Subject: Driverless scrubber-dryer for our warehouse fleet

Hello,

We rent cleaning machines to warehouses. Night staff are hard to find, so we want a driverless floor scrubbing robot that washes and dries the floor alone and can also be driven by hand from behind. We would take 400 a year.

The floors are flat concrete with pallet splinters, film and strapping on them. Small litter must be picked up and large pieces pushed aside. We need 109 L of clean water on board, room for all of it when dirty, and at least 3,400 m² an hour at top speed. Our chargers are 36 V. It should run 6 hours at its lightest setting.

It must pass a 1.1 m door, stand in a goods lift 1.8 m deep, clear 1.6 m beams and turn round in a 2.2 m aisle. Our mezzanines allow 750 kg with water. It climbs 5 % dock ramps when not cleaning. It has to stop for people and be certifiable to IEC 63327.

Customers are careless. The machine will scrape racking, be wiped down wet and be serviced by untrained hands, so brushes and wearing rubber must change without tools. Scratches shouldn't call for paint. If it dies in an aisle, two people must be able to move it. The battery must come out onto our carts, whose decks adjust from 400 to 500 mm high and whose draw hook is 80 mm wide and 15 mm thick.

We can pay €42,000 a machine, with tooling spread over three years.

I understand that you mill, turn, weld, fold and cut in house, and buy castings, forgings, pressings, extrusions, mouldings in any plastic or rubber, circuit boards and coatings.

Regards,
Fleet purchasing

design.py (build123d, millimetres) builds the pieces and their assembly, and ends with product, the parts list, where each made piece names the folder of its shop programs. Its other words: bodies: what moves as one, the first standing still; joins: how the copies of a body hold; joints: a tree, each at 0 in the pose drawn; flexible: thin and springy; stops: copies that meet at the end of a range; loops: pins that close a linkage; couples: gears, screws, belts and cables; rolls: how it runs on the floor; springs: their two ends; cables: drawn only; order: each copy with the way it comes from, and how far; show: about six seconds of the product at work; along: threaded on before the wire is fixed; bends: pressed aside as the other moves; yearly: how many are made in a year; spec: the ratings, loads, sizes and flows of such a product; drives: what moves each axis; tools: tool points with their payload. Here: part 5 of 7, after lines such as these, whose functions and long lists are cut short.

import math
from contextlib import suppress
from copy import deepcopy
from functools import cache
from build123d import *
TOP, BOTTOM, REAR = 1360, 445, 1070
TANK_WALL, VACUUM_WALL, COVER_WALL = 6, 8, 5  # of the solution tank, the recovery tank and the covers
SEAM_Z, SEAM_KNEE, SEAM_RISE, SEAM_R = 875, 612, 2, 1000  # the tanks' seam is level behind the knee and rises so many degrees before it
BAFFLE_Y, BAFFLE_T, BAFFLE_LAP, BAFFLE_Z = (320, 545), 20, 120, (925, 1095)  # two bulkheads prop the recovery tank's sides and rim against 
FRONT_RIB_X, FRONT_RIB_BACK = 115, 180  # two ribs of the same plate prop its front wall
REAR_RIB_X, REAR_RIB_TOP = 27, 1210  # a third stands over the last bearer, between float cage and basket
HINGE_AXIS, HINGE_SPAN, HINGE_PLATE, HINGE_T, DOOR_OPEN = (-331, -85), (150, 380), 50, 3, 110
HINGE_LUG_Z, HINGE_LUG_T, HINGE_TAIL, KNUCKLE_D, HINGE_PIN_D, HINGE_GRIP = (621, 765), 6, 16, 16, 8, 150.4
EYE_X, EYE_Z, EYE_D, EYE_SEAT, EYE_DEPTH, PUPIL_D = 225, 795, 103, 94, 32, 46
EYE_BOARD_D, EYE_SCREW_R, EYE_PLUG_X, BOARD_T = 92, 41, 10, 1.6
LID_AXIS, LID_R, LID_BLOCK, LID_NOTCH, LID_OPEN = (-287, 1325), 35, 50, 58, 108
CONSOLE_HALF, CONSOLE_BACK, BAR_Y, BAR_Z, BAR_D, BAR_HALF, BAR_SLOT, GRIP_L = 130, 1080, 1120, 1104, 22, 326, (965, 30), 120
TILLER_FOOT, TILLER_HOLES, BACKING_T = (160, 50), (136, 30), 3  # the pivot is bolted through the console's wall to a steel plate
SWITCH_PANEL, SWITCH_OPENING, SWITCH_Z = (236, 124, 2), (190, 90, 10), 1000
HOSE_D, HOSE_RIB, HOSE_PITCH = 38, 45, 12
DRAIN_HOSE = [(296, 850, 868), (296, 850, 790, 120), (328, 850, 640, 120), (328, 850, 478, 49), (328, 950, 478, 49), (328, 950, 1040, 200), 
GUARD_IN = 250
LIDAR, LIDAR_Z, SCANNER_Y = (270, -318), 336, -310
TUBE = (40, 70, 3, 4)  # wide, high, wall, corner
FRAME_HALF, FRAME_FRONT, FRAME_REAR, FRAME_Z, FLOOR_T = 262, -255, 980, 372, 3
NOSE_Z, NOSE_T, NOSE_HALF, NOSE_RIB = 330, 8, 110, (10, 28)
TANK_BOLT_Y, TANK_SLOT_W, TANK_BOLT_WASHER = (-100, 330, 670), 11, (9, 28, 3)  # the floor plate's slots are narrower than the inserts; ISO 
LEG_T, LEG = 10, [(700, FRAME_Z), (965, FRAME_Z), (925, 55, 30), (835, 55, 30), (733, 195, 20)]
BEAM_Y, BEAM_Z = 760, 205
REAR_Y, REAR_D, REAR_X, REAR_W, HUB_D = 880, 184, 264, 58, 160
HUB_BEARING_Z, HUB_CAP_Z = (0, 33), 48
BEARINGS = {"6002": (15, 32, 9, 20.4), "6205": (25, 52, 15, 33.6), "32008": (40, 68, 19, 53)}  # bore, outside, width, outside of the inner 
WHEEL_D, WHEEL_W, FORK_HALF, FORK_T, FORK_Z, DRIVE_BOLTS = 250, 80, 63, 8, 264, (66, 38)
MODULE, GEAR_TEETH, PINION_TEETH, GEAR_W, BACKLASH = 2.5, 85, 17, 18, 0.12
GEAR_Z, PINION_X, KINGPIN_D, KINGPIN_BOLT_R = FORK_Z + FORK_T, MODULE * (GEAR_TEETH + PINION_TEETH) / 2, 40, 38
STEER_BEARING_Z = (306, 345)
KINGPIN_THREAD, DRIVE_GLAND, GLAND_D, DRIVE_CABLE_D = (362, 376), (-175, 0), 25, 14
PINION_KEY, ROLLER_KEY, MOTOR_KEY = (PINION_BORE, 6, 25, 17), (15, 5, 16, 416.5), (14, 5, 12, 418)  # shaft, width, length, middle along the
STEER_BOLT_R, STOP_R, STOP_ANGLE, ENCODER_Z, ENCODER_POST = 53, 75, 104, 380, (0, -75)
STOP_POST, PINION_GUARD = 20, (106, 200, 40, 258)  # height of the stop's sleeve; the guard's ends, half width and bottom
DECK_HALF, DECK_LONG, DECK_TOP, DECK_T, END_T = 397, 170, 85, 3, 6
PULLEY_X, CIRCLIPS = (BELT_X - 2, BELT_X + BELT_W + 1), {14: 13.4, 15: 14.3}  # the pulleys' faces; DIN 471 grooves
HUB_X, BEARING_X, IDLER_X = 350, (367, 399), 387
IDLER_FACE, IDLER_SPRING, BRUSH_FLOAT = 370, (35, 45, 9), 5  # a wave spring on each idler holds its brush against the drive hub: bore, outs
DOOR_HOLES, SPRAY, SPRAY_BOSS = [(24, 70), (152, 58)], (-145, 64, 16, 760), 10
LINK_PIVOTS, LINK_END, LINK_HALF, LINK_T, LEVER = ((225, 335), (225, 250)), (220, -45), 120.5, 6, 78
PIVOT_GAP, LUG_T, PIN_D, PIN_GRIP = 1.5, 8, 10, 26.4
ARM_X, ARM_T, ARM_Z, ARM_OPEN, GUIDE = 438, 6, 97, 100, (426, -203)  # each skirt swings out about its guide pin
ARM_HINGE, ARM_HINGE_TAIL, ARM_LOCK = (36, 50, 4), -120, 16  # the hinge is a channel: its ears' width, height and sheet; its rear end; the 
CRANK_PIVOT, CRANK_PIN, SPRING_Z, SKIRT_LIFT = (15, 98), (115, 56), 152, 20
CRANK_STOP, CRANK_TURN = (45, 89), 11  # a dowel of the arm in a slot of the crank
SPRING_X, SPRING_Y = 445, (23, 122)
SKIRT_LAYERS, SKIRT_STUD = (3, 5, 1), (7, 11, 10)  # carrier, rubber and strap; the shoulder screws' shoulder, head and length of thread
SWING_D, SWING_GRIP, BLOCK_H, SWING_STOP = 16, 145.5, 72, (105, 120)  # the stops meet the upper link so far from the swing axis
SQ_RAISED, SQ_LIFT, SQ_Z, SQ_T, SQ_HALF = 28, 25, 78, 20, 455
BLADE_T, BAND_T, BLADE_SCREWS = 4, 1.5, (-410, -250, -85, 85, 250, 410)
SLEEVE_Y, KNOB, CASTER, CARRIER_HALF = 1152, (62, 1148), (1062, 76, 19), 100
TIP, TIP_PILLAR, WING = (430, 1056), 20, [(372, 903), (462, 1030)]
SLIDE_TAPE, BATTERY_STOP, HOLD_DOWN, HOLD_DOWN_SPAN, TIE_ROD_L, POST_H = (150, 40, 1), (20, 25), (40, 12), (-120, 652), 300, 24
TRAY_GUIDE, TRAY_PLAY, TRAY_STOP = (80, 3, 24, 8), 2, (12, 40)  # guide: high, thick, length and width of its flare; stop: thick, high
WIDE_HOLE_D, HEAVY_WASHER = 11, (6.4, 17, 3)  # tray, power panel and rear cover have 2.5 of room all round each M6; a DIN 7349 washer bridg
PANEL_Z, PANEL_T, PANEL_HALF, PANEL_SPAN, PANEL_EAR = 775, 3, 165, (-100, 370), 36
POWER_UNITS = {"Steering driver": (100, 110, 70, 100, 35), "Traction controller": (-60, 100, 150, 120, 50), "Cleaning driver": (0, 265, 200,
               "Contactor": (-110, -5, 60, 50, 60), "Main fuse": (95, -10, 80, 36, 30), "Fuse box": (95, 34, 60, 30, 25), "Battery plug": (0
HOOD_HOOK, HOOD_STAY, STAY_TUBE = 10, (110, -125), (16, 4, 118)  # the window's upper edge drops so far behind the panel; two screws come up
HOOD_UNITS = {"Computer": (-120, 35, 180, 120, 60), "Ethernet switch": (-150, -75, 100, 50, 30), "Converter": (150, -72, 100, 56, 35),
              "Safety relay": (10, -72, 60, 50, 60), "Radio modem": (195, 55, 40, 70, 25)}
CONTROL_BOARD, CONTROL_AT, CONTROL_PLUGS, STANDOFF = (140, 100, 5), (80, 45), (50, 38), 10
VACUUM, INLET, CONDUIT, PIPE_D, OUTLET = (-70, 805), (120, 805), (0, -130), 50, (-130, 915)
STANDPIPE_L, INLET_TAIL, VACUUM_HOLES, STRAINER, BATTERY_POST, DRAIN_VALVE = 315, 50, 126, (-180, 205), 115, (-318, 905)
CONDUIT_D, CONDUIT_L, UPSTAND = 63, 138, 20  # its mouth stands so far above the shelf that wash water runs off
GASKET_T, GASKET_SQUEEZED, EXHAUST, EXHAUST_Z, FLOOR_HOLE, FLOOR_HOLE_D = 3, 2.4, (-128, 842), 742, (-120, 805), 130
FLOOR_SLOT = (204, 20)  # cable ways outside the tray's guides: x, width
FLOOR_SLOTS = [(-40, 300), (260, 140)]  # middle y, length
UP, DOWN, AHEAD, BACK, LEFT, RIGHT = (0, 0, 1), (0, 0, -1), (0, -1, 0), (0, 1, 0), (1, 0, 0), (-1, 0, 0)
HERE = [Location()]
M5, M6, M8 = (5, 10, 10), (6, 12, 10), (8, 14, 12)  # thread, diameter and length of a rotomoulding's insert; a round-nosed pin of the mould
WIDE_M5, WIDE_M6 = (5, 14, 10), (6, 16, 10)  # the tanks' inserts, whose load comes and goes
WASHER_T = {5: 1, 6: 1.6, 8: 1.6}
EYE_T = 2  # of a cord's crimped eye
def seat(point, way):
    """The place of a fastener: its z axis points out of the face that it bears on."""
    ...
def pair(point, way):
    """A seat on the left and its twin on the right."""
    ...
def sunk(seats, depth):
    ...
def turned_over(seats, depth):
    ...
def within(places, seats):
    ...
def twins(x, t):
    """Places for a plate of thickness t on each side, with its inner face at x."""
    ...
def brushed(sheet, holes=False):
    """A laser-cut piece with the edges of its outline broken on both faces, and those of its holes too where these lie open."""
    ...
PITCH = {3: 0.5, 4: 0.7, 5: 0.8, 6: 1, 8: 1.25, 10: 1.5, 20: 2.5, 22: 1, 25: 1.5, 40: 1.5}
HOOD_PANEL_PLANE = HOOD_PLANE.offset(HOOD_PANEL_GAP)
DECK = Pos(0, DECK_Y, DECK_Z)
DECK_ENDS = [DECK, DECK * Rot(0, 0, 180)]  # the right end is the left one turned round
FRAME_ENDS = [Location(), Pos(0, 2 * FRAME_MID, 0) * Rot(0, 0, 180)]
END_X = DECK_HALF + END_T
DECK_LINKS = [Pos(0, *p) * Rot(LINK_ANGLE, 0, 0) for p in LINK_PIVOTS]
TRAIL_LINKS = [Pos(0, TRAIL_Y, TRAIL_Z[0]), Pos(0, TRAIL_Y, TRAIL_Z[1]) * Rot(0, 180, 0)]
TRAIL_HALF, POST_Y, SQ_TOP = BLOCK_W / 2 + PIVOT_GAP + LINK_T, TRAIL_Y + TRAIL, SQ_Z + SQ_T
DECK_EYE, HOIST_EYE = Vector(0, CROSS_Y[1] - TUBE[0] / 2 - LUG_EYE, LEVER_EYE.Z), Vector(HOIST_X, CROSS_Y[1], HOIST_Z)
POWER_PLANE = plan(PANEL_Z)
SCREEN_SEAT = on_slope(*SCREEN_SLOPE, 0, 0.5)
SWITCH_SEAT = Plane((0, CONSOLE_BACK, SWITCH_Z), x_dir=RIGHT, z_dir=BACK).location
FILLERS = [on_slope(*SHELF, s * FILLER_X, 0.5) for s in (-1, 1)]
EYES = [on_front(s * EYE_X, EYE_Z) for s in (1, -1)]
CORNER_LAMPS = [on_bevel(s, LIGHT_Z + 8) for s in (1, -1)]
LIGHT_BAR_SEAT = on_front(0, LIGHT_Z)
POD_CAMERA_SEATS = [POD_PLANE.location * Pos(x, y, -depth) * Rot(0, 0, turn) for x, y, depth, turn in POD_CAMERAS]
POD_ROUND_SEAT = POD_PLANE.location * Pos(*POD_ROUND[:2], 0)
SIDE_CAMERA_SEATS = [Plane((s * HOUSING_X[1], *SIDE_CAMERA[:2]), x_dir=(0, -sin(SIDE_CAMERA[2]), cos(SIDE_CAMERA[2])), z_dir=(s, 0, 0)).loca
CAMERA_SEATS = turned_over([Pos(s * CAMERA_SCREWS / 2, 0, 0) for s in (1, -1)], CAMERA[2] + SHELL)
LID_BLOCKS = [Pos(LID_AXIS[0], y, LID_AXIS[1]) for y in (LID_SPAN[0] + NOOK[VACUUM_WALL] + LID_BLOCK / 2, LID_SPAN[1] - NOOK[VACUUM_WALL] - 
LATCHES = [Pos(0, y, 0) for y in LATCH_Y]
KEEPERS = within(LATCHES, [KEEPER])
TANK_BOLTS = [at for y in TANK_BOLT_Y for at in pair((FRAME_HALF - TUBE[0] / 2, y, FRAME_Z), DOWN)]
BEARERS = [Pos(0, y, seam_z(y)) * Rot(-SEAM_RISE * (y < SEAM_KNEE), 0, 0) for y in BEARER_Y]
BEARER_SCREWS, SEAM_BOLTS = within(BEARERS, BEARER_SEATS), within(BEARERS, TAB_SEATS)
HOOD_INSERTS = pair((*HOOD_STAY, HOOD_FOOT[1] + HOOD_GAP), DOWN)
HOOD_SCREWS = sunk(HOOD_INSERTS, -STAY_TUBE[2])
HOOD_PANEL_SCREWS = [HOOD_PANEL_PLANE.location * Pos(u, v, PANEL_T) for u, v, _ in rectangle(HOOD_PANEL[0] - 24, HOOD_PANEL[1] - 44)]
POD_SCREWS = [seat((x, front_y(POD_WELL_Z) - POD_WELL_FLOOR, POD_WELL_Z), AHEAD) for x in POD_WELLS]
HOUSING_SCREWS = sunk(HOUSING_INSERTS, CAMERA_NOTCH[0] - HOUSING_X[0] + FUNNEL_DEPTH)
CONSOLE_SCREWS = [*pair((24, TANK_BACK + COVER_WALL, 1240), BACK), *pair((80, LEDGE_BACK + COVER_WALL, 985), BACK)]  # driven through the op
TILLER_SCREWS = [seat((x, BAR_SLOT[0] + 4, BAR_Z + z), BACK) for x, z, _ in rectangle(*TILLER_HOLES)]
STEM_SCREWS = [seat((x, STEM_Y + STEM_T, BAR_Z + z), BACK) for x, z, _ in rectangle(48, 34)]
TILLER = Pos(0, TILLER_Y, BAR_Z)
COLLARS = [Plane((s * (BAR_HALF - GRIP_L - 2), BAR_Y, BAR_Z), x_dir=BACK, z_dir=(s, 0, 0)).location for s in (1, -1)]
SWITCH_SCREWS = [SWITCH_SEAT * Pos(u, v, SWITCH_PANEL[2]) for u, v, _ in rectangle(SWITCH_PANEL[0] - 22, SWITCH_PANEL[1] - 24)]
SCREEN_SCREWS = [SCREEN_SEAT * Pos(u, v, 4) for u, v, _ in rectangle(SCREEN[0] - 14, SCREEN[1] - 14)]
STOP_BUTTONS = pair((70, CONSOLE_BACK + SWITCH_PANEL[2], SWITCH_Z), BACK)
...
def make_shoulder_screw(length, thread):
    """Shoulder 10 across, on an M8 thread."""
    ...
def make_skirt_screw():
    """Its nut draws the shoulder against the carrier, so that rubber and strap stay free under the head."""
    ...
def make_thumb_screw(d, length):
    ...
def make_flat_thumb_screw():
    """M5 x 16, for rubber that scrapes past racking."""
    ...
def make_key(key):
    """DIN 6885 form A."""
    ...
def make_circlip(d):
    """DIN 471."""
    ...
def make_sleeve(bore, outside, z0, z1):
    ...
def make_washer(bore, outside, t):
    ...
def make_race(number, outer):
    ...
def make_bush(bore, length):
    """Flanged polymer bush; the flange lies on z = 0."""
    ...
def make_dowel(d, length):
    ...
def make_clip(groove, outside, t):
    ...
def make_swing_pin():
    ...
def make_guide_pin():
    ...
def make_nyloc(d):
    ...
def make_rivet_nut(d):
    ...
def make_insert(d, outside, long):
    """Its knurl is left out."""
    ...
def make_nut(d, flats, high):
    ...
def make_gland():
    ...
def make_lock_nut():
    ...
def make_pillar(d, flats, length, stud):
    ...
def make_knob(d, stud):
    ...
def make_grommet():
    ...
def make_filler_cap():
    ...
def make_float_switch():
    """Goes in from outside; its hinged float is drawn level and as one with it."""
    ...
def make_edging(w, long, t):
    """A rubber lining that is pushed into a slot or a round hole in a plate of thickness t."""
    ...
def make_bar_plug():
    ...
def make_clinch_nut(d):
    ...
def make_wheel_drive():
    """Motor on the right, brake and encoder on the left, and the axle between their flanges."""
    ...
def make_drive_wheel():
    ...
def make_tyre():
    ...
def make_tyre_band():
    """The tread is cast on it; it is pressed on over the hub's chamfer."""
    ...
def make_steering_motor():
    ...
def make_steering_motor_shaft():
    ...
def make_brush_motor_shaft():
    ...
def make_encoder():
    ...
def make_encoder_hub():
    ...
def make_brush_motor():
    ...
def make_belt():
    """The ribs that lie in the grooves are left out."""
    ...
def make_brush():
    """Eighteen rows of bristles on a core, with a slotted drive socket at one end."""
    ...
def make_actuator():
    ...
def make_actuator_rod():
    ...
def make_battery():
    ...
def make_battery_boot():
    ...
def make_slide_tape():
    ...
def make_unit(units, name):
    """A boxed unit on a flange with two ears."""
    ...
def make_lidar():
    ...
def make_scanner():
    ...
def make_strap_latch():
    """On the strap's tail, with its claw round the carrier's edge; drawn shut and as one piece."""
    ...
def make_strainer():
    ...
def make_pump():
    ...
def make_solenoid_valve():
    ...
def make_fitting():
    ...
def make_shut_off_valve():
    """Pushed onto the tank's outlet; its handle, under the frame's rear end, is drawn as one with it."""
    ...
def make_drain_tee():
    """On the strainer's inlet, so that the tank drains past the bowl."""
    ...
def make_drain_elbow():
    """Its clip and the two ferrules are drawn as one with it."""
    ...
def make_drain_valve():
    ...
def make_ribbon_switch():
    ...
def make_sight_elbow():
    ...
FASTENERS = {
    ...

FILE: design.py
    "Guard bolt": ("ISO4017 M8x20", GUARD_BOLTS),
    "Fascia screw": ("ISO7380 M6x12", FASCIA_SCREWS),
    "Lidar bracket screw": ("ISO4762 M6x16", within(FRAME_ENDS, LIDAR_BRACKET_SCREWS)),
    "Lidar screw": ("ISO4762 M4x10", within(FRAME_ENDS, LIDAR_SCREWS)),
    "Scanner bracket insert": ("INSERT M5x10", SCANNER_INSERTS),
    "Scanner bracket screw": ("ISO7380 M5x12", SCANNER_BRACKET_SCREWS),
    "Scanner screw": ("ISO4762 M4x10", SCANNER_SCREWS),
    "Tank bolt": ("ISO4762 M8x90", sunk(TANK_BOLTS, -TANK_BOLT_WASHER[2])),
    "Strainer screw": ("ISO4762 M5x12", STRAINER_SCREWS),
    "Pump screw": ("ISO4762 M5x12", PUMP_SCREWS),
    "Tray screw": ("ISO4762 M6x40", sunk(TRAY_WASHERS, -HEAVY_WASHER[2])),
    "Tie rod": (f"ROD M8x{TIE_ROD_L}", TIE_RODS),
    "Panel screw": ("ISO4762 M6x16", sunk(PANEL_SCREWS, -HEAVY_WASHER[2])),
    "Power unit screw": ("ISO4762 M5x10", POWER_SCREWS),

    "Bearer screw": ("ISO4762 M6x16", sunk(BEARER_SCREWS, -WASHER_T[6])),
    "Seam bolt": ("ISO4762 M8x16", sunk(SEAM_BOLTS, -WASHER_T[8])),
    "Vacuum screw": ("ISO4762 M6x16", VACUUM_SCREWS),
    "Rear cover screw": ("ISO7380 M6x16", sunk(COVER_BOLTS, -HEAVY_WASHER[2])),
    "Clip screw": ("ISO7380 M5x12", CLIP_SCREWS),
    "Lid block screw": ("ISO4762 M6x30", LID_SCREWS),
    "Latch screw": ("ISO7380 M5x12", LATCH_SCREWS),
    "Stay screw": ("ISO7380 M5x10", sunk(STAY_INSERTS, -EYE_T)),
    "Hood screw": ("ISO4762 M6x130", sunk(HOOD_SCREWS, -WASHER_T[6])),
    "Fan screw": ("TAPPING 4.2x13", FAN_SCREWS),
    "Hood panel screw": ("ISO4762 M6x20", sunk(HOOD_PANEL_SCREWS, -WASHER_T[6])),
    "Hood unit screw": ("ISO4762 M5x8", HOOD_UNIT_SCREWS),
    "Board screw": ("ISO7045 M3x6", sunk(STANDOFFS, -STANDOFF - BOARD_T)),
    "Pod screw": ("ISO4762 M4x12", POD_SCREWS),
    "Pod insert": ("INSERT M4x8", POD_INSERTS),
    "Housing screw": ("ISO7380 M5x35", HOUSING_SCREWS),
    "Camera screw": ("ISO7045 M3x6", within(POD_CAMERA_SEATS + SIDE_CAMERA_SEATS, CAMERA_SEATS)),
    "Hinge screw": ("ISO7380 M5x12", HINGE_SCREWS),
    "Door screw": ("ISO7380 M5x12", PULL_SCREWS),
    "Eye screw": ("ISO7045 M3x8", within(EYES, EYE_SEATS)),
    "Console screw": ("ISO4762 M6x16", sunk(CONSOLE_SCREWS, -WASHER_T[6])),
    "Screen screw": ("ISO7380 M5x12", SCREEN_SCREWS),
    "Screen insert": ("INSERT M5x10", SCREEN_INSERTS),
    "Switch panel screw": ("ISO7380 M5x12", SWITCH_SCREWS),
    "Tiller screw": ("ISO4762 M6x20", TILLER_SCREWS),
    "Stem screw": ("ISO4762 M6x12", STEM_SCREWS),
}
AT = {
    **{name: seats for name, (_, seats) in FASTENERS.items()},
    # frame
    "Rail": RAILS,
    "End tube": END_TUBES,
    "Cross tube": CROSS_TUBES,
    "Rail sleeve": sunk(TANK_BOLTS, TUBE[1]),
    "Rivet nut": within(FRAME_ENDS, sunk(LIDAR_BRACKET_SCREWS, 7)) + sunk(FASCIA_SCREWS, 2),
    "Small rivet nut": sunk(STRAINER_SCREWS + PUMP_SCREWS, 4),
    "Floor nut": turned_over(TRAY_HOLES, FLOOR_T) + turned_over(SADDLE_SCREWS, 3 + FLOOR_T),
    "Long edging": [Pos(s * FLOOR_SLOT[0], FLOOR_SLOTS[0][0], BOTTOM) for s in (1, -1)],
    "Short edging": [Pos(s * FLOOR_SLOT[0], FLOOR_SLOTS[1][0], BOTTOM) for s in (1, -1)],
    "Floor grommet": [Pos(*FLOOR_HOLE, BOTTOM)],
    "Tray guide": [Pos(0, 0, BOTTOM + TRAY_GUIDE[0] / 2) * Rot(0, turn, 0) for turn in (0, 180)],
    "Nose rib": [Pos(0, s * (NOSE_HALF - NOSE_RIB[0] / 2 - 1), NOSE_Z - NOSE_T) for s in (1, -1)],
    "Cable gland": [Pos(*DRIVE_GLAND, NOSE_Z)],
    "Gland nut": [seat((*DRIVE_GLAND, NOSE_Z - NOSE_T), DOWN)],
    "Link bracket": twins(LINK_HALF + PIVOT_GAP, LUG_T),
    "Actuator lug": [Pos(DECK_EYE) * Rot(90, 0, 0), Pos(HOIST_EYE) * Rot(180, 0, 0)],
    "Sheave lug": [Pos(SHEAVE_SEAT.position.X, 0, 0)],
    "Cable keeper": CABLE_KEEPERS,
    "Axle leg": twins(GUARD_IN - LEG_T, LEG_T),
    "Axle beam": [Pos(0, BEAM_Y, BEAM_Z + TUBE[1] / 2)],
    "Swing stop": [Pos(0, 0, BEAM_Z - LUG_T / 2) * Rot(0, turn, 0) for turn in (0, 180)],
    # rear wheels
    "Stub axle": REAR_HUBS,
    "Axle nut": turned_over(REAR_HUBS, REAR_X - GUARD_IN + LEG_T),
    "Wheel hub": REAR_HUBS,
    "Tyre": REAR_HUBS,
    "Tyre band": REAR_HUBS,
    "Wheel bearing inner ring": within(REAR_HUBS, [Pos(0, 0, z) for z in HUB_BEARING_Z]),
    "Wheel bearing outer ring": within(REAR_HUBS, [Pos(0, 0, z) for z in HUB_BEARING_Z]),
    "Wheel spacer": sunk(REAR_HUBS, -BEARINGS["6205"][2]),
    "Wheel cap": sunk(REAR_HUBS, -HUB_CAP_Z),
    # steered drive
    "Steering bearing inner ring": [Pos(0, 0, z) for z in STEER_BEARING_Z],
    "Steering bearing outer ring": [Pos(0, 0, z) for z in STEER_BEARING_Z],
    "Lock nut": [Pos(0, 0, STEER_BEARING_Z[1] + BEARINGS["32008"][2])],
    "Steering gear": [Pos(0, 0, GEAR_Z)],
    "Stop sleeve": [Pos(0, STOP_R, GEAR_Z + GEAR_W)],
    "Fork leg": twins(FORK_HALF - FORK_T, FORK_T),
    "Drive wheel": [seat((0, 0, WHEEL_D / 2), LEFT)],
    "Steering motor": [Pos(PINION_X, 0, NOSE_Z)],
    "Steering motor shaft": [PINION],
    "Pinion": [PINION],
    "Pinion key": [PINION],
    "Pinion washer": [PINION_WASHER],
    "Steering encoder": [Pos(0, 0, ENCODER_Z)],
    "Encoder hub": [Pos(0, 0, ENCODER_Z)],
    "Encoder pillar": [Pos(*ENCODER_POST, NOSE_Z)],
    # deck and lift
    "Deck link": DECK_LINKS,
    "Lift lever": DECK_LINKS[:1],
    "Deck bush": turned_over(DECK_PIVOTS, -PIVOT_GAP),
    "Deck pivot": DECK_PIVOTS,
    "Actuator": ACTUATORS,
    "Actuator rod": ACTUATOR_RODS,
    "Actuator pin": ACTUATOR_PINS,
    "Actuator clip": sunk(ACTUATOR_PINS, PIN_GRIP + 1.02),
    "Deck housing": [DECK],
    "End plate": DECK_ENDS,
    "Motor shroud": DECK_ENDS,
    "Shroud nut": within(DECK_ENDS, turned_over(SHROUD_SCREWS, 2 * DECK_T)),
    "Deck tower": within([DECK], twins(LINK_HALF + PIVOT_GAP, LUG_T)),
    "Apron": [DECK],
    "Apron nut": within([DECK], turned_over(APRON_SCREWS, 2 + DECK_T)),
    "Bearing housing": DRIVE_ENDS,
    "Roller bearing inner ring": within(DRIVE_ENDS, [Pos(0, 0, x) for x in BEARING_X]),
    "Roller bearing outer ring": within(DRIVE_ENDS, [Pos(0, 0, x) for x in BEARING_X]),
    "Drive shaft": DRIVE_ENDS,
    "Drive pin": within(DRIVE_ENDS, [DRIVE_PIN]),
    "Roller pulley": DRIVE_ENDS,
    "Roller key": DRIVE_ENDS,
    "Roller circlip": sunk(DRIVE_ENDS, -PULLEY_X[1] - 0.05),
    "Brush motor": sunk(MOTOR_ENDS, -DECK_HALF),
    "Brush motor shaft": MOTOR_ENDS,
    "Motor pulley": MOTOR_ENDS,
    "Motor key": MOTOR_ENDS,
    "Motor circlip": sunk(MOTOR_ENDS, -PULLEY_X[1] - 0.05),
    "Belt": DECK_ENDS,
    "Belt cover": DECK_ENDS,
    "Belt cover washer": within(DECK_ENDS, COVER_SCREWS),
    "Brush": DRIVE_ENDS,
    "Idler plug": IDLER_ENDS,
    "Idler spring": sunk(IDLER_ENDS, -IDLER_FACE),
    "Idler bearing inner ring": sunk(IDLER_ENDS, -IDLER_X),
    "Idler bearing outer ring": sunk(IDLER_ENDS, -IDLER_X),
    "Idler stub": IDLER_ENDS,
    "Idler door": DECK_ENDS[::-1],
    "Idler door screw": within(DECK_ENDS[::-1], IDLER_DOOR_SCREWS),
    "Spray bar": [SPRAY_AXIS],
    "Spray boss": within([DECK], sunk([*SPRAY_SCREWS, VALVE_SEAT], DECK_T + SPRAY_BOSS)),
    "Spray bar plug": within([SPRAY_AXIS], pair((SPRAY[3] / 2, 0, 0), LEFT)),
    "Solenoid valve": [DECK * VALVE_SEAT],
    "Debris bin": [DECK],
    "Bin end": [DECK],
    "Bin front": [DECK],
    "Bin sill": [DECK],
    "Bin rail": [DECK],
    # side skirts
    "Skirt hinge": ARM_SIDES,
    "Skirt hinge bush": [at for s in (-1, 1) for at in within([DECK], pair((*GUIDE, ARM_Z + s * (ARM_HINGE[1] / 2 - ARM_HINGE[2])), (0, 0, -s)))],
    "Skirt hinge washer": within([DECK], ARM_HINGE_SCREWS),
    "Arm pillar": within([DECK], sunk(ARM_LOCKS, ARM_X + ARM_T - END_X)),
    "Arm lock": within([DECK], ARM_LOCKS),
    "Skirt arm": within([DECK], twins(ARM_X, ARM_T)),
    "Crank stop": within([DECK], pair((ARM_X, *CRANK_STOP), LEFT)),
    "Skirt crank": within([DECK], twins(CRANK_X, LINK_T)),
    "Crank bush": turned_over(CRANK_PIVOTS, -PIVOT_GAP),
    "Crank pivot": CRANK_PIVOTS,
    "Crank pin": within([DECK], pair((CRANK_X + LINK_T, *CRANK_PIN), LEFT)),
    "Skirt spring": within([DECK], pair((SPRING_X, SPRING_Y[0], SPRING_Z), BACK)),
    "Guide block": GUIDES,
    "Guide pin": GUIDE_PINS,
    "Guide clip": sunk(GUIDE_PINS, GUIDE_GRIP + 1.02),
    "Skirt slider": SLIDERS,
    "Slider screw": within([DECK], SLIDER_SCREWS),
    "Left skirt carrier": [DECK],
    "Left skirt": [DECK],
    "Left skirt strap": [DECK],
    "Right skirt carrier": [DECK],
    "Right skirt": [DECK],
    "Right skirt strap": [DECK],
    "Skirt screw": within([DECK], SKIRT_SCREWS),
    "Skirt nut": within([DECK], turned_over(SKIRT_SCREWS, SKIRT_LAYERS[0])),
    "Strap latch": [DECK * Rot(0, turn, 0) * TAIL for turn in (0, 180)],
    # squeegee
    "Swing block": [TRAIL_LUG],
    "Swing bush": [TRAIL_LUG * Rot(180, 0, 0), TRAIL_LUG * Pos(0, 0, BLOCK_H)],
    "Swing pin": [SWING_SEAT],
    "Swing clip": sunk([SWING_SEAT], SWING_GRIP + 1.32),
    "Trailing link": TRAIL_LINKS,
    "Trail bush": turned_over(TRAIL_PIVOTS, -PIVOT_GAP),
    "Trail pivot": TRAIL_PIVOTS,
    "Sheave": [SHEAVE_SEAT],
    "Sheave pin": [SHEAVE_SEAT],
    "Squeegee post": [Pos(0, POST_Y, SQ_TOP + LINK_T)],
    "Squeegee knob": KNOBS,
    "Jack nut": sunk(JACK_SCREWS, 16 - LINK_T),
    "Blade screw": REAR_BLADE_SCREWS + FRONT_BLADE_SCREWS,
    "Squeegee end": twins(SQ_HALF, BLADE_T),
    "Blade washer": sunk(SQ_END_SCREWS + WING_SCREWS, BAND_T),
    "Flat thumb screw": SQ_END_SCREWS + WING_SCREWS + VEE_SCREWS,
    "Hose sleeve": [Pos(0, SLEEVE_Y, SQ_Z + 5)],
    "Roller": ROLLER_SEATS,
    "Roller pin": ROLLER_SEATS[2:],
    "Caster pin": ROLLER_SEATS[:2],
    "Caster washer": CASTER_SEATS,
    "Caster nut": turned_over(CASTER_SEATS, LINK_T),
    "Roller pillar": TIP_SEATS,
    "Wing": WINGS,
    "Wing bracket nut": turned_over(WING_SCREWS, BAND_T + 9),
    # bumper, diverter and guards
    "Diverter nut": turned_over(VEE_SCREWS, 11),
    "Hanger nut": turned_over(VEE_BOLTS, 9),
    "Bumper insert": BUMPER_INSERTS,
    "Lip rail insert": RAIL_INSERTS,
    "Guard insert": GUARD_INSERTS,
    # lidars and scanner
    "Lidar bracket": FRAME_ENDS,
    "Lidar guard": FRAME_ENDS,
    "Lidar": within(FRAME_ENDS, [Pos(*LIDAR, LIDAR_Z)]),
    "Scanner": [Pos(0, SCANNER_Y, SCANNER_TOP)],
    # solution tank and supply
    "Tank insert": POCKETS[solution_tank_form][M8],
    "Filler cap": FILLERS,
    "Level switch": sunk(LEVEL_SWITCHES, -2),
    "Tank grommet": LEVEL_SWITCHES,
    "Tank bolt washer": TANK_BOLTS,
    "Outlet fitting": [OUTLET_SEAT],
    "Drain valve": [DRAIN_VALVE_SEAT],
    "Drain elbow": [ELBOW_SEAT],
    "Slide tape": [Pos(s * SLIDE_TAPE[0], 0, BOTTOM) for s in (1, -1)],
    "Tray washer": TRAY_WASHERS,
    "Battery": BATTERIES,
    "Battery boot": POSTS,
    "Hold-down washer": HOLD_DOWN_SEATS,
    "Hold-down nut": sunk(HOLD_DOWN_SEATS, -WASHER_T[8]),
    "Panel insert": PANEL_INSERTS,
    "Panel washer": PANEL_SCREWS + COVER_BOLTS,
    "Steering driver": [POWER_PLANE.location * Pos(*POWER_UNITS["Steering driver"][:2])],
    "Traction controller": [POWER_PLANE.location * Pos(*POWER_UNITS["Traction controller"][:2])],
    "Cleaning driver": [POWER_PLANE.location * Pos(*POWER_UNITS["Cleaning driver"][:2])],
    "Contactor": [POWER_PLANE.location * Pos(*POWER_UNITS["Contactor"][:2])],
    "Main fuse": [POWER_PLANE.location * Pos(*POWER_UNITS["Main fuse"][:2])],
    "Fuse box": [POWER_PLANE.location * Pos(*POWER_UNITS["Fuse box"][:2])],
    "Battery plug": [POWER_PLANE.location * Pos(*POWER_UNITS["Battery plug"][:2])],
    "Power panel nut": turned_over(POWER_SCREWS, 3 + PANEL_T),
    # recovery tank and lid
    "Bearer": BEARERS,
    "Bearer washer": BEARER_SCREWS,
    "Seam washer": SEAM_BOLTS,
    "Tank washer": HOOD_SCREWS + CONSOLE_SCREWS,
    "Recovery insert": POCKETS[recovery_tank_form][WIDE_M6],
    "Baffle": [Pos(0, y, 0) * Rot(0, 0, turn) for y in BAFFLE_Y for turn in (0, 180)],
    "Front rib": [Pos(s * FRONT_RIB_X, 0, 0) for s in (1, -1)],
    "Rear rib": [Pos(REAR_RIB_X, 0, 0)],
    "Stay tube": sunk(HOOD_SCREWS, STAY_TUBE[2]),
    "Standpipe": [Pos(*VACUUM, SEAM_Z)],
    "Inlet pipe": [Pos(*INLET, SEAM_Z - INLET_TAIL)],
    "Drain spigot": [seat((*DRAIN_HOSE[0][:2], SEAM_Z + VACUUM_WALL), DOWN)],
    "Conduit": sunk([CONDUIT_SEAT], CONDUIT_L),
    "Float cage": [Pos(*VACUUM, SEAM_Z + STANDPIPE_L)],
    "Strainer basket": [Pos(*INLET, SEAM_Z + STANDPIPE_L)],
    "Vacuum gasket": [Pos(*VACUUM, SEAM_Z - GASKET_T)],
    "Vacuum motor": [VACUUM_SEAT],
    "Hose clamp": [Pos(*DRAIN_HOSE[0]) * Pos(0, 0, -HOSE_PITCH), DRAIN_END * Pos(0, 0, -7 * HOSE_PITCH)],
    "Drain cap": [DRAIN_END],
    "Clip insert": POCKETS[recovery_tank_form][WIDE_M5],
    "Keeper insert": KEEPERS,
    "Lid insert": POCKETS[lid_form][M5],
    "Lid seal": [MOUTH_SEAT],
    "Lid block": LID_BLOCKS,
    "Lid pin": [block * seat((0, -s * LID_BLOCK / 2, 0), (0, s, 0)) for block, s in zip(LID_BLOCKS, (1, -1))],
    "Lid washer": [block * seat((0, s * LID_BLOCK / 2, 0), (0, s, 0)) for block, s in zip(LID_BLOCKS, (1, -1))],
    "Latch base": LATCHES,
    "Latch strap": LATCHES,
    "Latch keeper": KEEPERS,
    "Stay eye": STAY_INSERTS,
    # hood and cameras
    "Fan": turned_over(VENTS[:1], COVER_WALL),
    "Hood insert": HOOD_INSERTS,
    "Hood panel": [HOOD_PANEL_PLANE.location],
    "Hood panel spacer": HOOD_PANEL_INSERTS,
    "Hood panel washer": HOOD_PANEL_SCREWS,
    "Computer": [HOOD_PANEL_PLANE.location * Pos(*HOOD_UNITS["Computer"][:2], PANEL_T)],
    "Ethernet switch": [HOOD_PANEL_PLANE.location * Pos(*HOOD_UNITS["Ethernet switch"][:2], PANEL_T)],
    "Converter": [HOOD_PANEL_PLANE.location * Pos(*HOOD_UNITS["Converter"][:2], PANEL_T)],
    "Safety relay": [HOOD_PANEL_PLANE.location * Pos(*HOOD_UNITS["Safety relay"][:2], PANEL_T)],
    "Radio modem": [HOOD_PANEL_PLANE.location * Pos(*HOOD_UNITS["Radio modem"][:2], PANEL_T)],
    "Hood panel nut": turned_over(HOOD_UNIT_SCREWS, 3 + PANEL_T),
    "Standoff": STANDOFFS,
    "Control board": [HOOD_PANEL_PLANE.location * Pos(*CONTROL_AT, STANDOFF)],
    "Camera": POD_CAMERA_SEATS + SIDE_CAMERA_SEATS,
    "Colour camera": [POD_ROUND_SEAT],
    "Beacon base": [BEACON_SEAT],
    "Beacon dome": [BEACON_SEAT],
    # door and lamps
    "Hinge plate": HINGE_PLATES,
    "Hinge insert": POCKETS[solution_tank_form][WIDE_M5],
    "Leaf insert": LEAF_INSERTS,
    "Leaf screw": LEAF_SCREWS,
    "Door insert": DOOR_INSERTS,
    "Hinge knuckle": [Pos(*HINGE_AXIS, KNUCKLE_Z[0])],
    "Hinge bush": [seat((*HINGE_AXIS, z), way) for z, way in zip(KNUCKLE_Z, (DOWN, UP))],
    "Hinge pin": [HINGE_PIN],
    "Hinge clip": sunk([HINGE_PIN], HINGE_GRIP + 0.72),
    "Catch magnet": [CATCH],
    "Striker": [STRIKER],
    "Eye ring": EYES,
    "Pupil": sunk(EYES, 22),

    "Eye board": sunk(EYES, EYE_DEPTH + BOARD_T),
    "Light bar": [LIGHT_BAR_SEAT],
    "Corner lamp": CORNER_LAMPS,
    # console
    "Touchscreen": [SCREEN_SEAT],
    "Switch panel": [SWITCH_SEAT],
    "Stop button": STOP_BUTTONS,
    "Key switch": KEY_SWITCH,
    "Panel nut": turned_over(STOP_BUTTONS, SWITCH_PANEL[2]) + turned_over([*KEY_SWITCH, BEACON_SEAT], COVER_WALL),
    "Speaker": SPEAKERS,
    "Cable entry": [Plane(CONSOLE_PORTS[0].position, x_dir=LEFT, z_dir=DOWN).location],
    "Tiller base": [TILLER],
    "Tiller nut": turned_over(TILLER_SCREWS, 4 + COVER_WALL + BACKING_T),
    "Tiller arm": [TILLER],
    "Throttle": COLLARS[1:],
    "Hold-to-run switch": COLLARS[:1],
    "Handlebar": [seat((5 - BAR_HALF, BAR_Y, BAR_Z), LEFT)],
    "Grip": pair((BAR_HALF, BAR_Y, BAR_Z), LEFT),
}


def of(*names):
    """All copies of these pieces."""
    return [f"{name}-{k + 1}" for name in names for k in range(len(AT.get(name, HERE)))]


def share(k, count, *names):
    """Share k of count equal shares of each piece's copies."""
    return [copy for name in names for i, copy in enumerate(of(name)) if i * count // len(of(name)) == k]


def on_side(k, *names):
    """The left (0) or right (1) copies of pieces that stand in pairs."""
    return [copy for name in names for copy in of(name)[k::2]]


def place(copy):
    name, number = copy.rsplit("-", 1)
    return AT.get(name, HERE)[int(number) - 1]


def xyz(point):
    return [round(v, 4) for v in point]


def put(copies, way=UP, travel=100):
    return [{"put": [copy], "from": xyz(way), "travel": travel} for copy in copies]


def axial(copies, travel=None, sense=1):
    """Steps that bring copies in along their own axes; a fastener travels its length."""
    steps = {}
    for copy in copies:
        name = copy.rsplit("-", 1)[0]
        steps.setdefault((name, *xyz(place(copy).z_axis.direction * sense)), []).append(copy)
    return [{"put": alike, "from": way, "travel": travel or standard(name)[2] + 2} for (name, *way), alike in steps.items()]


def fasten(*names):
    return axial(of(*names))


def by_way_of(copies, *moves, lift=None):
    """Copies that are shut in where they start: each comes along these moves, then along its own axis."""
    return [{"put": [copy], "path": [xyz(place(copy).z_axis.direction * (lift or standard(copy.rsplit("-", 1)[0])[2] + 2)), *moves]} for copy in copies]


def through_mouth(copies, lift=None):
    """Copies that a hand brings in through the recovery tank's mouth."""
    steps = []
    for copy in copies:
        step = by_way_of([copy], lift=lift)[0]
        at, mouth = place(copy).position + Vector(step["path"][0]), MOUTH_SEAT.position
        step["path"] += [[round(max(-120, min(at.X, 120)) - at.X, 4), round(mouth.Y - at.Y, 4), 0], [0, 0, round(mouth.Z + 200 - at.Z, 4)]]
        steps.append(step)
    return steps


def unit(copies, way=UP, travel=100):
    """The parts of one bought unit go in together."""
    return [{"put": copies, "from": xyz(way), "travel": travel}]


def bearing(name, k, way, travel=40):
    return unit([f"{name} inner ring-{k + 1}", f"{name} outer ring-{k + 1}"], way, travel)


def group(name, steps, way=UP, travel=200, **more):
    return [{"group": name, "steps": steps}, {"put": [f"@{name}"], **({} if "path" in more else {"from": xyz(way), "travel": travel}), **more}]


def joined(how, copies, others):
    """Joins each copy to the one other, or to its own."""
    return [[copy, other, how] for copy, other in zip(copies, others * len(copies) if len(others) == 1 else others)]


def joint(name, on, at, axis, kind="hinge", **more):
    return {"name": name, "type": kind, "on": on, "moves": name, "at": xyz(at), "axis": xyz(axis), **more}


def thread(at, d, length, male=False):
    return {"male": male, "d": d, "pitch": PITCH[d], "from": xyz(at.position), "to": xyz((at * Pos(0, 0, -length)).position)}


def tapped(seats, d, depth):
    return [thread(at, d, depth) for at in seats]


def stud(d, end, start=0):
    return [thread(Pos(0, 0, -start), d, end - start, True)]


def insert(d, outside, long):
    return {"bought": f"knurled brass heat-set insert for polyethylene M{d}, {outside} x {long}", "finish": "brass", "grams": round((outside**2 - d**2) * long / 150), "threads": tapped(HERE, d, long)}


def cable(d, *course, finish="black rubber", bend=3.5):
    """A cable through corners, bent to so many diameters; a body's name holds for the points after it."""
    bodies, points = [], []
    for item in course:
        if isinstance(item, str):
            body = item
        else:
            bodies.append(body)
            points.append(Vector(item))
    ways = [(b - a).normalized() for a, b in zip(points, points[1:])]
    through = [[bodies[0], xyz(points[0]), xyz(ways[0])]]
    for body, corner, a, b in zip(bodies[1:], points[1:], ways, ways[1:]):
        lead = max(bend * d * math.tan(math.radians(a.get_angle(b) / 2)), 1)
        through += [[body, xyz(corner - a * lead), xyz(a)], [body, xyz(corner + b * lead), xyz(b)]]
    return {"d": d, "finish": finish, "through": [*through, [bodies[-1], xyz(points[-1]), xyz(ways[-1])]]}


if __name__ == "__main__":
    assembly = Compound(children=[
        *[at * make_rail() for at in AT["Rail"]],  # Rail
        *[at * make_end_tube() for at in AT["End tube"]],  # End tube
        *[at * make_cross_tube() for at in AT["Cross tube"]],  # Cross tube
        *[at * make_rail_sleeve() for at in AT["Rail sleeve"]],  # Rail sleeve
        *[at * make_rivet_nut(6) for at in AT["Rivet nut"]],  # Rivet nut
        *[at * make_rivet_nut(5) for at in AT["Small rivet nut"]],  # Small rivet nut
        make_floor_plate(),  # Floor plate-1
        *[at * make_clinch_nut(6) for at in AT["Floor nut"]],  # Floor nut
        *[at * make_edging(FLOOR_SLOT[1], FLOOR_SLOTS[0][1], FLOOR_T) for at in AT["Long edging"]],  # Long edging
        *[at * make_edging(FLOOR_SLOT[1], FLOOR_SLOTS[1][1], FLOOR_T) for at in AT["Short edging"]],  # Short edging
        *[at * make_edging(FLOOR_HOLE_D, FLOOR_HOLE_D, FLOOR_T) for at in AT["Floor grommet"]],  # Floor grommet
        *[at * make_tray_guide() for at in AT["Tray guide"]],  # Tray guide
        make_tray_stop(),  # Tray stop-1
        brushed(make_nose_bracket()),  # Nose bracket-1
        *[at * make_nose_rib() for at in AT["Nose rib"]],  # Nose rib
        *[at * make_gland() for at in AT["Cable gland"]],  # Cable gland
        *[at * make_nut(GLAND_D, 30, 5) for at in AT["Gland nut"]],  # Gland nut
        make_left_hanger(),  # Left hanger-1
        make_right_hanger(),  # Right hanger-1
        *[at * make_link_bracket() for at in AT["Link bracket"]],  # Link bracket
        *[at * make_actuator_lug() for at in AT["Actuator lug"]],  # Actuator lug
        make_actuator_saddle(),  # Actuator saddle-1
        *[at * make_fastener("Saddle screw") for at in AT["Saddle screw"]],  # Saddle screw
        *[at * make_sheave_lug() for at in AT["Sheave lug"]],  # Sheave lug
        *[at * make_dowel(5, 26) for at in AT["Cable keeper"]],  # Cable keeper
        *[at * brushed(make_axle_leg()) for at in AT["Axle leg"]],  # Axle leg
        *[at * make_axle_beam() for at in AT["Axle beam"]],  # Axle beam
        *[at * make_swing_stop() for at in AT["Swing stop"]],  # Swing stop
        *[at * make_stub_axle() for at in AT["Stub axle"]],  # Stub axle
        *[at * make_nut(20, 30, 18) for at in AT["Axle nut"]],  # Axle nut
        *[at * make_wheel_hub() for at in AT["Wheel hub"]],  # Wheel hub
        *[at * make_tyre() for at in AT["Tyre"]],  # Tyre
        *[at * make_tyre_band() for at in AT["Tyre band"]],  # Tyre band
        *[at * make_race("6205", 0) for at in AT["Wheel bearing inner ring"]],  # Wheel bearing inner ring
        *[at * make_race("6205", 1) for at in AT["Wheel bearing outer ring"]],  # Wheel bearing outer ring
        *[at * make_wheel_spacer() for at in AT["Wheel spacer"]],  # Wheel spacer
        *[at * make_wheel_cap() for at in AT["Wheel cap"]],  # Wheel cap
        *[at * make_fastener("Wheel bolt") for at in AT["Wheel bolt"]],  # Wheel bolt
        make_steering_housing(),  # Steering housing-1
        *[at * make_fastener("Steering housing bolt") for at in AT["Steering housing bolt"]],  # Steering housing bolt
        *[at * make_race("32008", 0) for at in AT["Steering bearing inner ring"]],  # Steering bearing inner ring
        *[at * make_race("32008", 1) for at in AT["Steering bearing outer ring"]],  # Steering bearing outer ring
        make_kingpin(),  # Kingpin-1
        *[at * make_lock_nut() for at in AT["Lock nut"]],  # Lock nut
        *[at * make_steering_gear() for at in AT["Steering gear"]],  # Steering gear
        *[at * make_sleeve(10.5, 20, 0, STOP_POST) for at in AT["Stop sleeve"]],  # Stop sleeve
        *[at * make_fastener("Stop bolt") for at in AT["Stop bolt"]],  # Stop bolt
        *[at * make_fastener("Stop screw") for at in AT["Stop screw"]],  # Stop screw
        make_fork_top(),  # Fork top-1
        *[at * make_fork_leg() for at in AT["Fork leg"]],  # Fork leg
        *[at * make_fastener("Kingpin bolt") for at in AT["Kingpin bolt"]],  # Kingpin bolt
        make_wheel_drive(),  # Wheel drive-1
        *[at * make_drive_wheel() for at in AT["Drive wheel"]],  # Drive wheel
        *[at * make_fastener("Wheel drive bolt") for at in AT["Wheel drive bolt"]],  # Wheel drive bolt
        *[at * make_steering_motor() for at in AT["Steering motor"]],  # Steering motor
        *[at * make_steering_motor_shaft() for at in AT["Steering motor shaft"]],  # Steering motor shaft
        *[at * make_fastener("Steering motor screw") for at in AT["Steering motor screw"]],  # Steering motor screw
        *[at * make_pinion() for at in AT["Pinion"]],  # Pinion
        *[at * make_key(PINION_KEY) for at in AT["Pinion key"]],  # Pinion key
        *[at * make_sleeve(6.6, 28, 0, 2) for at in AT["Pinion washer"]],  # Pinion washer
        *[at * make_fastener("Pinion screw") for at in AT["Pinion screw"]],  # Pinion screw
        make_pinion_guard(),  # Pinion guard-1
        *[at * make_fastener("Pinion guard screw") for at in AT["Pinion guard screw"]],  # Pinion guard screw
        *[at * make_encoder() for at in AT["Steering encoder"]],  # Steering encoder
        *[at * make_encoder_hub() for at in AT["Encoder hub"]],  # Encoder hub
        *[at * make_fastener("Encoder set screw") for at in AT["Encoder set screw"]],  # Encoder set screw
        *[at * make_pillar(5, 8, ENCODER_Z - NOSE_Z, NOSE_T) for at in AT["Encoder pillar"]],  # Encoder pillar
        *[at * make_fastener("Encoder screw") for at in AT["Encoder screw"]],  # Encoder screw
        *[at * make_deck_link() for at in AT["Deck link"]],  # Deck link
        *[at * make_lift_lever() for at in AT["Lift lever"]],  # Lift lever
        *[at * make_bush(PIN_D, LINK_T) for at in AT["Deck bush"]],  # Deck bush
        *[at * make_shoulder_screw(8, 9) for at in AT["Deck pivot"]],  # Deck pivot
        *[at * make_actuator() for at in AT["Actuator"]],  # Actuator
        *[at * make_actuator_rod() for at in AT["Actuator rod"]],  # Actuator rod
        *[at * make_actuator_pin() for at in AT["Actuator pin"]],  # Actuator pin
        *[at * make_clip(8, 16, 1) for at in AT["Actuator clip"]],  # Actuator clip
        *[at * brushed(make_deck_housing()) for at in AT["Deck housing"]],  # Deck housing
        *[at * brushed(make_end_plate()) for at in AT["End plate"]],  # End plate
        *[at * brushed(make_motor_shroud()) for at in AT["Motor shroud"]],  # Motor shroud
        *[at * make_fastener("Shroud screw") for at in AT["Shroud screw"]],  # Shroud screw
        *[at * make_clinch_nut(6) for at in AT["Shroud nut"]],  # Shroud nut
        *[at * make_deck_tower() for at in AT["Deck tower"]],  # Deck tower
        *[at * brushed(make_apron()) for at in AT["Apron"]],  # Apron
        *[at * make_fastener("Apron screw") for at in AT["Apron screw"]],  # Apron screw
        *[at * make_nyloc(5) for at in AT["Apron nut"]],  # Apron nut
        *[at * make_bearing_housing() for at in AT["Bearing housing"]],  # Bearing housing
        *[at * make_fastener("Flange screw") for at in AT["Flange screw"]],  # Flange screw
        *[at * make_race("6002", 0) for at in AT["Roller bearing inner ring"]],  # Roller bearing inner ring
        *[at * make_race("6002", 1) for at in AT["Roller bearing outer ring"]],  # Roller bearing outer ring
        *[at * make_drive_shaft() for at in AT["Drive shaft"]],  # Drive shaft
        *[at * make_dowel(6, 45) for at in AT["Drive pin"]],  # Drive pin
        *[at * make_roller_pulley() for at in AT["Roller pulley"]],  # Roller pulley
        *[at * make_key(ROLLER_KEY) for at in AT["Roller key"]],  # Roller key
        *[at * make_circlip(ROLLER_KEY[0]) for at in AT["Roller circlip"]],  # Roller circlip
        *[at * make_brush_motor() for at in AT["Brush motor"]],  # Brush motor
        *[at * make_brush_motor_shaft() for at in AT["Brush motor shaft"]],  # Brush motor shaft
        *[at * make_fastener("Brush motor screw") for at in AT["Brush motor screw"]],  # Brush motor screw
        *[at * make_motor_pulley() for at in AT["Motor pulley"]],  # Motor pulley
        *[at * make_key(MOTOR_KEY) for at in AT["Motor key"]],  # Motor key
        *[at * make_circlip(MOTOR_KEY[0]) for at in AT["Motor circlip"]],  # Motor circlip
        *[at * make_belt() for at in AT["Belt"]],  # Belt
        *[at * make_belt_cover() for at in AT["Belt cover"]],  # Belt cover
        *[at * make_fastener("Belt cover screw") for at in AT["Belt cover screw"]],  # Belt cover screw
        *[at * make_sleeve(5.3, 10, 0, WASHER_T[5]) for at in AT["Belt cover washer"]],  # Belt cover washer
        *[at * make_brush() for at in AT["Brush"]],  # Brush
        *[at * make_idler_plug() for at in AT["Idler plug"]],  # Idler plug
        *[at * make_sleeve(*IDLER_SPRING[:2], -IDLER_SPRING[2], 0) for at in AT["Idler spring"]],  # Idler spring
        *[at * make_race("6002", 0) for at in AT["Idler bearing inner ring"]],  # Idler bearing inner ring
        *[at * make_race("6002", 1) for at in AT["Idler bearing outer ring"]],  # Idler bearing outer ring
        *[at * make_idler_stub() for at in AT["Idler stub"]],  # Idler stub
        *[at * make_idler_door() for at in AT["Idler door"]],  # Idler door
        *[at * make_fastener("Idler screw") for at in AT["Idler screw"]],  # Idler screw
        *[at * make_thumb_screw(6, 10) for at in AT["Idler door screw"]],  # Idler door screw
        *[at * make_spray_bar() for at in AT["Spray bar"]],  # Spray bar
        *[at * make_spray_boss() for at in AT["Spray boss"]],  # Spray boss
        *[at * make_fastener("Spray bar screw") for at in AT["Spray bar screw"]],  # Spray bar screw
        *[at * make_bar_plug() for at in AT["Spray bar plug"]],  # Spray bar plug
        *[at * make_solenoid_valve() for at in AT["Solenoid valve"]],  # Solenoid valve
        *[at * brushed(make_debris_bin(), holes=True) for at in AT["Debris bin"]],  # Debris bin
        *[at * make_bin_end() for at in AT["Bin end"]],  # Bin end
        *[at * make_bin_front() for at in AT["Bin front"]],  # Bin front
        *[at * brushed(make_bin_sill()) for at in AT["Bin sill"]],  # Bin sill
        *[at * brushed(make_bin_rail()) for at in AT["Bin rail"]],  # Bin rail
        *[at * make_skirt_hinge() for at in AT["Skirt hinge"]],  # Skirt hinge
        *[at * make_fastener("Skirt hinge screw") for at in AT["Skirt hinge screw"]],  # Skirt hinge screw
        *[at * make_sleeve(6.4, 12, 0, WASHER_T[6]) for at in AT["Skirt hinge washer"]],  # Skirt hinge washer
        *[at * make_bush(PIN_D, ARM_HINGE[2]) for at in AT["Skirt hinge bush"]],  # Skirt hinge bush
        *[at * make_pillar(6, 10, ARM_X - END_X, END_T) for at in AT["Arm pillar"]],  # Arm pillar
        *[at * make_thumb_screw(6, ARM_LOCK) for at in AT["Arm lock"]],  # Arm lock
        *[at * brushed(make_skirt_arm()) for at in AT["Skirt arm"]],  # Skirt arm
        *[at * make_dowel(5, 12) for at in AT["Crank stop"]],  # Crank stop
        *[at * make_skirt_crank() for at in AT["Skirt crank"]],  # Skirt crank
        *[at * make_bush(PIN_D, LINK_T) for at in AT["Crank bush"]],  # Crank bush
        *[at * make_shoulder_screw(8, 9) for at in AT["Crank pivot"]],  # Crank pivot
        *[at * make_shoulder_screw(4, 9) for at in AT["Crank pin"]],  # Crank pin
        *[at * make_skirt_spring() for at in AT["Skirt spring"]],  # Skirt spring
        *[at * make_guide_block() for at in AT["Guide block"]],  # Guide block
        *[at * make_fastener("Guide screw") for at in AT["Guide screw"]],  # Guide screw
        *[at * make_fastener("Guide set screw") for at in AT["Guide set screw"]],  # Guide set screw
        *[at * make_guide_pin() for at in AT["Guide pin"]],  # Guide pin
        *[at * make_clip(8, 16, 1) for at in AT["Guide clip"]],  # Guide clip
        *[at * make_skirt_slider() for at in AT["Skirt slider"]],  # Skirt slider
        *[at * make_shoulder_screw(4, 9) for at in AT["Slider screw"]],  # Slider screw
        *[at * brushed(make_left_skirt_carrier()) for at in AT["Left skirt carrier"]],  # Left skirt carrier
        *[at * make_left_skirt() for at in AT["Left skirt"]],  # Left skirt
        *[at * brushed(make_left_skirt_strap(), holes=True) for at in AT["Left skirt strap"]],  # Left skirt strap
        *[at * brushed(make_right_skirt_carrier()) for at in AT["Right skirt carrier"]],  # Right skirt carrier
        *[at * make_right_skirt() for at in AT["Right skirt"]],  # Right skirt
        *[at * brushed(make_right_skirt_strap(), holes=True) for at in AT["Right skirt strap"]],  # Right skirt strap
        *[at * make_skirt_screw() for at in AT["Skirt screw"]],  # Skirt screw
        *[at * make_nyloc(5) for at in AT["Skirt nut"]],  # Skirt nut
        *[at * make_strap_latch() for at in AT["Strap latch"]],  # Strap latch
        *[at * make_swing_block() for at in AT["Swing block"]],  # Swing block
        *[at * make_bush(SWING_D, 12) for at in AT["Swing bush"]],  # Swing bush
        *[at * make_swing_pin() for at in AT["Swing pin"]],  # Swing pin
        *[at * make_clip(12, 23, 1.3) for at in AT["Swing clip"]],  # Swing clip
        *[at * make_trailing_link() for at in AT["Trailing link"]],  # Trailing link
        *[at * make_bush(PIN_D, LINK_T) for at in AT["Trail bush"]],  # Trail bush
        *[at * make_shoulder_screw(8, 13) for at in AT["Trail pivot"]],  # Trail pivot
        *[at * make_sheave() for at in AT["Sheave"]],  # Sheave
        *[at * make_shoulder_screw(20, 9) for at in AT["Sheave pin"]],  # Sheave pin
        *[at * make_squeegee_post() for at in AT["Squeegee post"]],  # Squeegee post
        *[at * make_fastener("Post bolt") for at in AT["Post bolt"]],  # Post bolt
        make_squeegee_carrier(),  # Squeegee carrier-1
        brushed(make_squeegee_body()),  # Squeegee body-1
        *[at * make_knob(8, 22) for at in AT["Squeegee knob"]],  # Squeegee knob
        *[at * make_fastener("Jack screw") for at in AT["Jack screw"]],  # Jack screw
        *[at * make_nut(6, 10, 3) for at in AT["Jack nut"]],  # Jack nut
        make_rear_blade(),  # Rear blade-1
        brushed(make_rear_band()),  # Rear band-1
        make_front_blade(),  # Front blade-1
        brushed(make_front_band()),  # Front band-1
        *[at * make_squeegee_end() for at in AT["Squeegee end"]],  # Squeegee end
        *[at * make_thumb_screw(5, 16) for at in AT["Blade screw"]],  # Blade screw
        *[at * make_flat_thumb_screw() for at in AT["Flat thumb screw"]],  # Flat thumb screw
        *[at * make_sleeve(5.3, 15, 0, BAND_T) for at in AT["Blade washer"]],  # Blade washer
        *[at * make_hose_sleeve() for at in AT["Hose sleeve"]],  # Hose sleeve
        *[at * make_roller() for at in AT["Roller"]],  # Roller
        *[at * make_shoulder_screw(20, 9) for at in AT["Roller pin"]],  # Roller pin
        *[at * make_shoulder_screw(20, 19) for at in AT["Caster pin"]],  # Caster pin
        *[at * make_sleeve(8.4, 16, 0, WASHER_T[8]) for at in AT["Caster washer"]],  # Caster washer
        *[at * make_nyloc(8) for at in AT["Caster nut"]],  # Caster nut
        *[at * make_pillar(8, 13, TIP_PILLAR, 16) for at in AT["Roller pillar"]],  # Roller pillar
        make_left_wing_bracket(),  # Left wing bracket-1
        make_right_wing_bracket(),  # Right wing bracket-1
        *[at * make_fastener("Wing bolt") for at in AT["Wing bolt"]],  # Wing bolt
        *[at * make_wing() for at in AT["Wing"]],  # Wing
        *[at * make_clinch_nut(5) for at in AT["Wing bracket nut"]],  # Wing bracket nut
        make_bumper(),  # Bumper-1
        *[at * make_insert(*M8) for at in AT["Bumper insert"]],  # Bumper insert
        *[at * make_fastener("Bumper bolt") for at in AT["Bumper bolt"]],  # Bumper bolt
        make_bumper_lip(),  # Bumper lip-1
        brushed(make_lip_rail()),  # Lip rail-1
        *[at * make_fastener("Lip rail screw") for at in AT["Lip rail screw"]],  # Lip rail screw
        *[at * make_insert(*M5) for at in AT["Lip rail insert"]],  # Lip rail insert
        make_ribbon_switch(),  # Ribbon switch-1
        brushed(make_diverter_plate()),  # Diverter plate-1
        brushed(make_diverter_wall()),  # Diverter wall-1
        make_diverter_strip(),  # Diverter strip-1
        brushed(make_diverter_band()),  # Diverter band-1
        *[at * make_clinch_nut(5) for at in AT["Diverter nut"]],  # Diverter nut
        *[at * make_fastener("Diverter bolt") for at in AT["Diverter bolt"]],  # Diverter bolt
        *[at * make_nyloc(8) for at in AT["Hanger nut"]],  # Hanger nut
        make_left_guard(),  # Left guard-1
        make_right_guard(),  # Right guard-1
        *[at * make_insert(*M8) for at in AT["Guard insert"]],  # Guard insert
        *[at * make_fastener("Guard bolt") for at in AT["Guard bolt"]],  # Guard bolt
        brushed(make_fascia()),  # Fascia-1
        *[at * make_fastener("Fascia screw") for at in AT["Fascia screw"]],  # Fascia screw
        *[at * make_lidar_bracket() for at in AT["Lidar bracket"]],  # Lidar bracket
        *[at * make_lidar_guard() for at in AT["Lidar guard"]],  # Lidar guard
        *[at * make_fastener("Lidar bracket screw") for at in AT["Lidar bracket screw"]],  # Lidar bracket screw
        *[at * make_lidar() for at in AT["Lidar"]],  # Lidar
        *[at * make_fastener("Lidar screw") for at in AT["Lidar screw"]],  # Lidar screw
        make_scanner_bracket(),  # Scanner bracket-1
        *[at * make_fastener("Scanner bracket insert") for at in AT["Scanner bracket insert"]],  # Scanner bracket insert
        *[at * make_fastener("Scanner bracket screw") for at in AT["Scanner bracket screw"]],  # Scanner bracket screw
        *[at * make_scanner() for at in AT["Scanner"]],  # Scanner
        *[at * make_fastener("Scanner screw") for at in AT["Scanner screw"]],  # Scanner screw
        make_solution_tank(),  # Solution tank-1
        *[at * make_insert(*M8) for at in AT["Tank insert"]],  # Tank insert
        *[at * make_fastener("Tank bolt") for at in AT["Tank bolt"]],  # Tank bolt
        *[at * make_washer(*TANK_BOLT_WASHER) for at in AT["Tank bolt washer"]],  # Tank bolt washer
        *[at * make_filler_cap() for at in AT["Filler cap"]],  # Filler cap
        *[at * make_float_switch() for at in AT["Level switch"]],  # Level switch
        *[at * make_grommet() for at in AT["Tank grommet"]],  # Tank grommet
        *[at * make_fitting() for at in AT["Outlet fitting"]],  # Outlet fitting
        make_shut_off_valve(),  # Shut-off valve-1
        make_sight_elbow(),  # Sight elbow-1
        *[at * make_drain_valve() for at in AT["Drain valve"]],  # Drain valve
        *[at * make_drain_elbow() for at in AT["Drain elbow"]],  # Drain elbow
        make_drain_tee(),  # Drain tee-1
        make_strainer(),  # Strainer-1
        *[at * make_fastener("Strainer screw") for at in AT["Strainer screw"]],  # Strainer screw
        make_pump(),  # Pump-1
        *[at * make_fastener("Pump screw") for at in AT["Pump screw"]],  # Pump screw
        make_battery_tray(),  # Battery tray-1
        *[at * make_fastener("Tray screw") for at in AT["Tray screw"]],  # Tray screw
        *[at * make_washer(*HEAVY_WASHER) for at in AT["Tray washer"]],  # Tray washer
        make_battery_stop(),  # Battery stop-1
        *[at * make_slide_tape() for at in AT["Slide tape"]],  # Slide tape
        *[at * make_fastener("Tie rod") for at in AT["Tie rod"]],  # Tie rod
        *[at * make_battery() for at in AT["Battery"]],  # Battery
        *[at * make_battery_boot() for at in AT["Battery boot"]],  # Battery boot
        make_hold_down(),  # Hold-down-1
        *[at * make_sleeve(8.4, 16, 0, WASHER_T[8]) for at in AT["Hold-down washer"]],  # Hold-down washer
        *[at * make_nyloc(8) for at in AT["Hold-down nut"]],  # Hold-down nut
        make_power_panel(),  # Power panel-1
        *[at * make_insert(*WIDE_M6) for at in AT["Panel insert"]],  # Panel insert
        *[at * make_fastener("Panel screw") for at in AT["Panel screw"]],  # Panel screw
        *[at * make_washer(*HEAVY_WASHER) for at in AT["Panel washer"]],  # Panel washer
        *[at * make_unit(POWER_UNITS, "Steering driver") for at in AT["Steering driver"]],  # Steering driver
        *[at * make_unit(POWER_UNITS, "Traction controller") for at in AT["Traction controller"]],  # Traction controller
        *[at * make_unit(POWER_UNITS, "Cleaning driver") for at in AT["Cleaning driver"]],  # Cleaning driver
        *[at * make_unit(POWER_UNITS, "Contactor") for at in AT["Contactor"]],  # Contactor
        *[at * make_unit(POWER_UNITS, "Main fuse") for at in AT["Main fuse"]],  # Main fuse
        *[at * make_unit(POWER_UNITS, "Fuse box") for at in AT["Fuse box"]],  # Fuse box
        *[at * make_unit(POWER_UNITS, "Battery plug") for at in AT["Battery plug"]],  # Battery plug
        *[at * make_fastener("Power unit screw") for at in AT["Power unit screw"]],  # Power unit screw
        *[at * make_clinch_nut(5) for at in AT["Power panel nut"]],  # Power panel nut
        make_recovery_tank(),  # Recovery tank-1
        *[at * make_bearer() for at in AT["Bearer"]],  # Bearer
        *[at * make_washer(6.4, 12, WASHER_T[6]) for at in AT["Bearer washer"]],  # Bearer washer
        *[at * make_fastener("Bearer screw") for at in AT["Bearer screw"]],  # Bearer screw
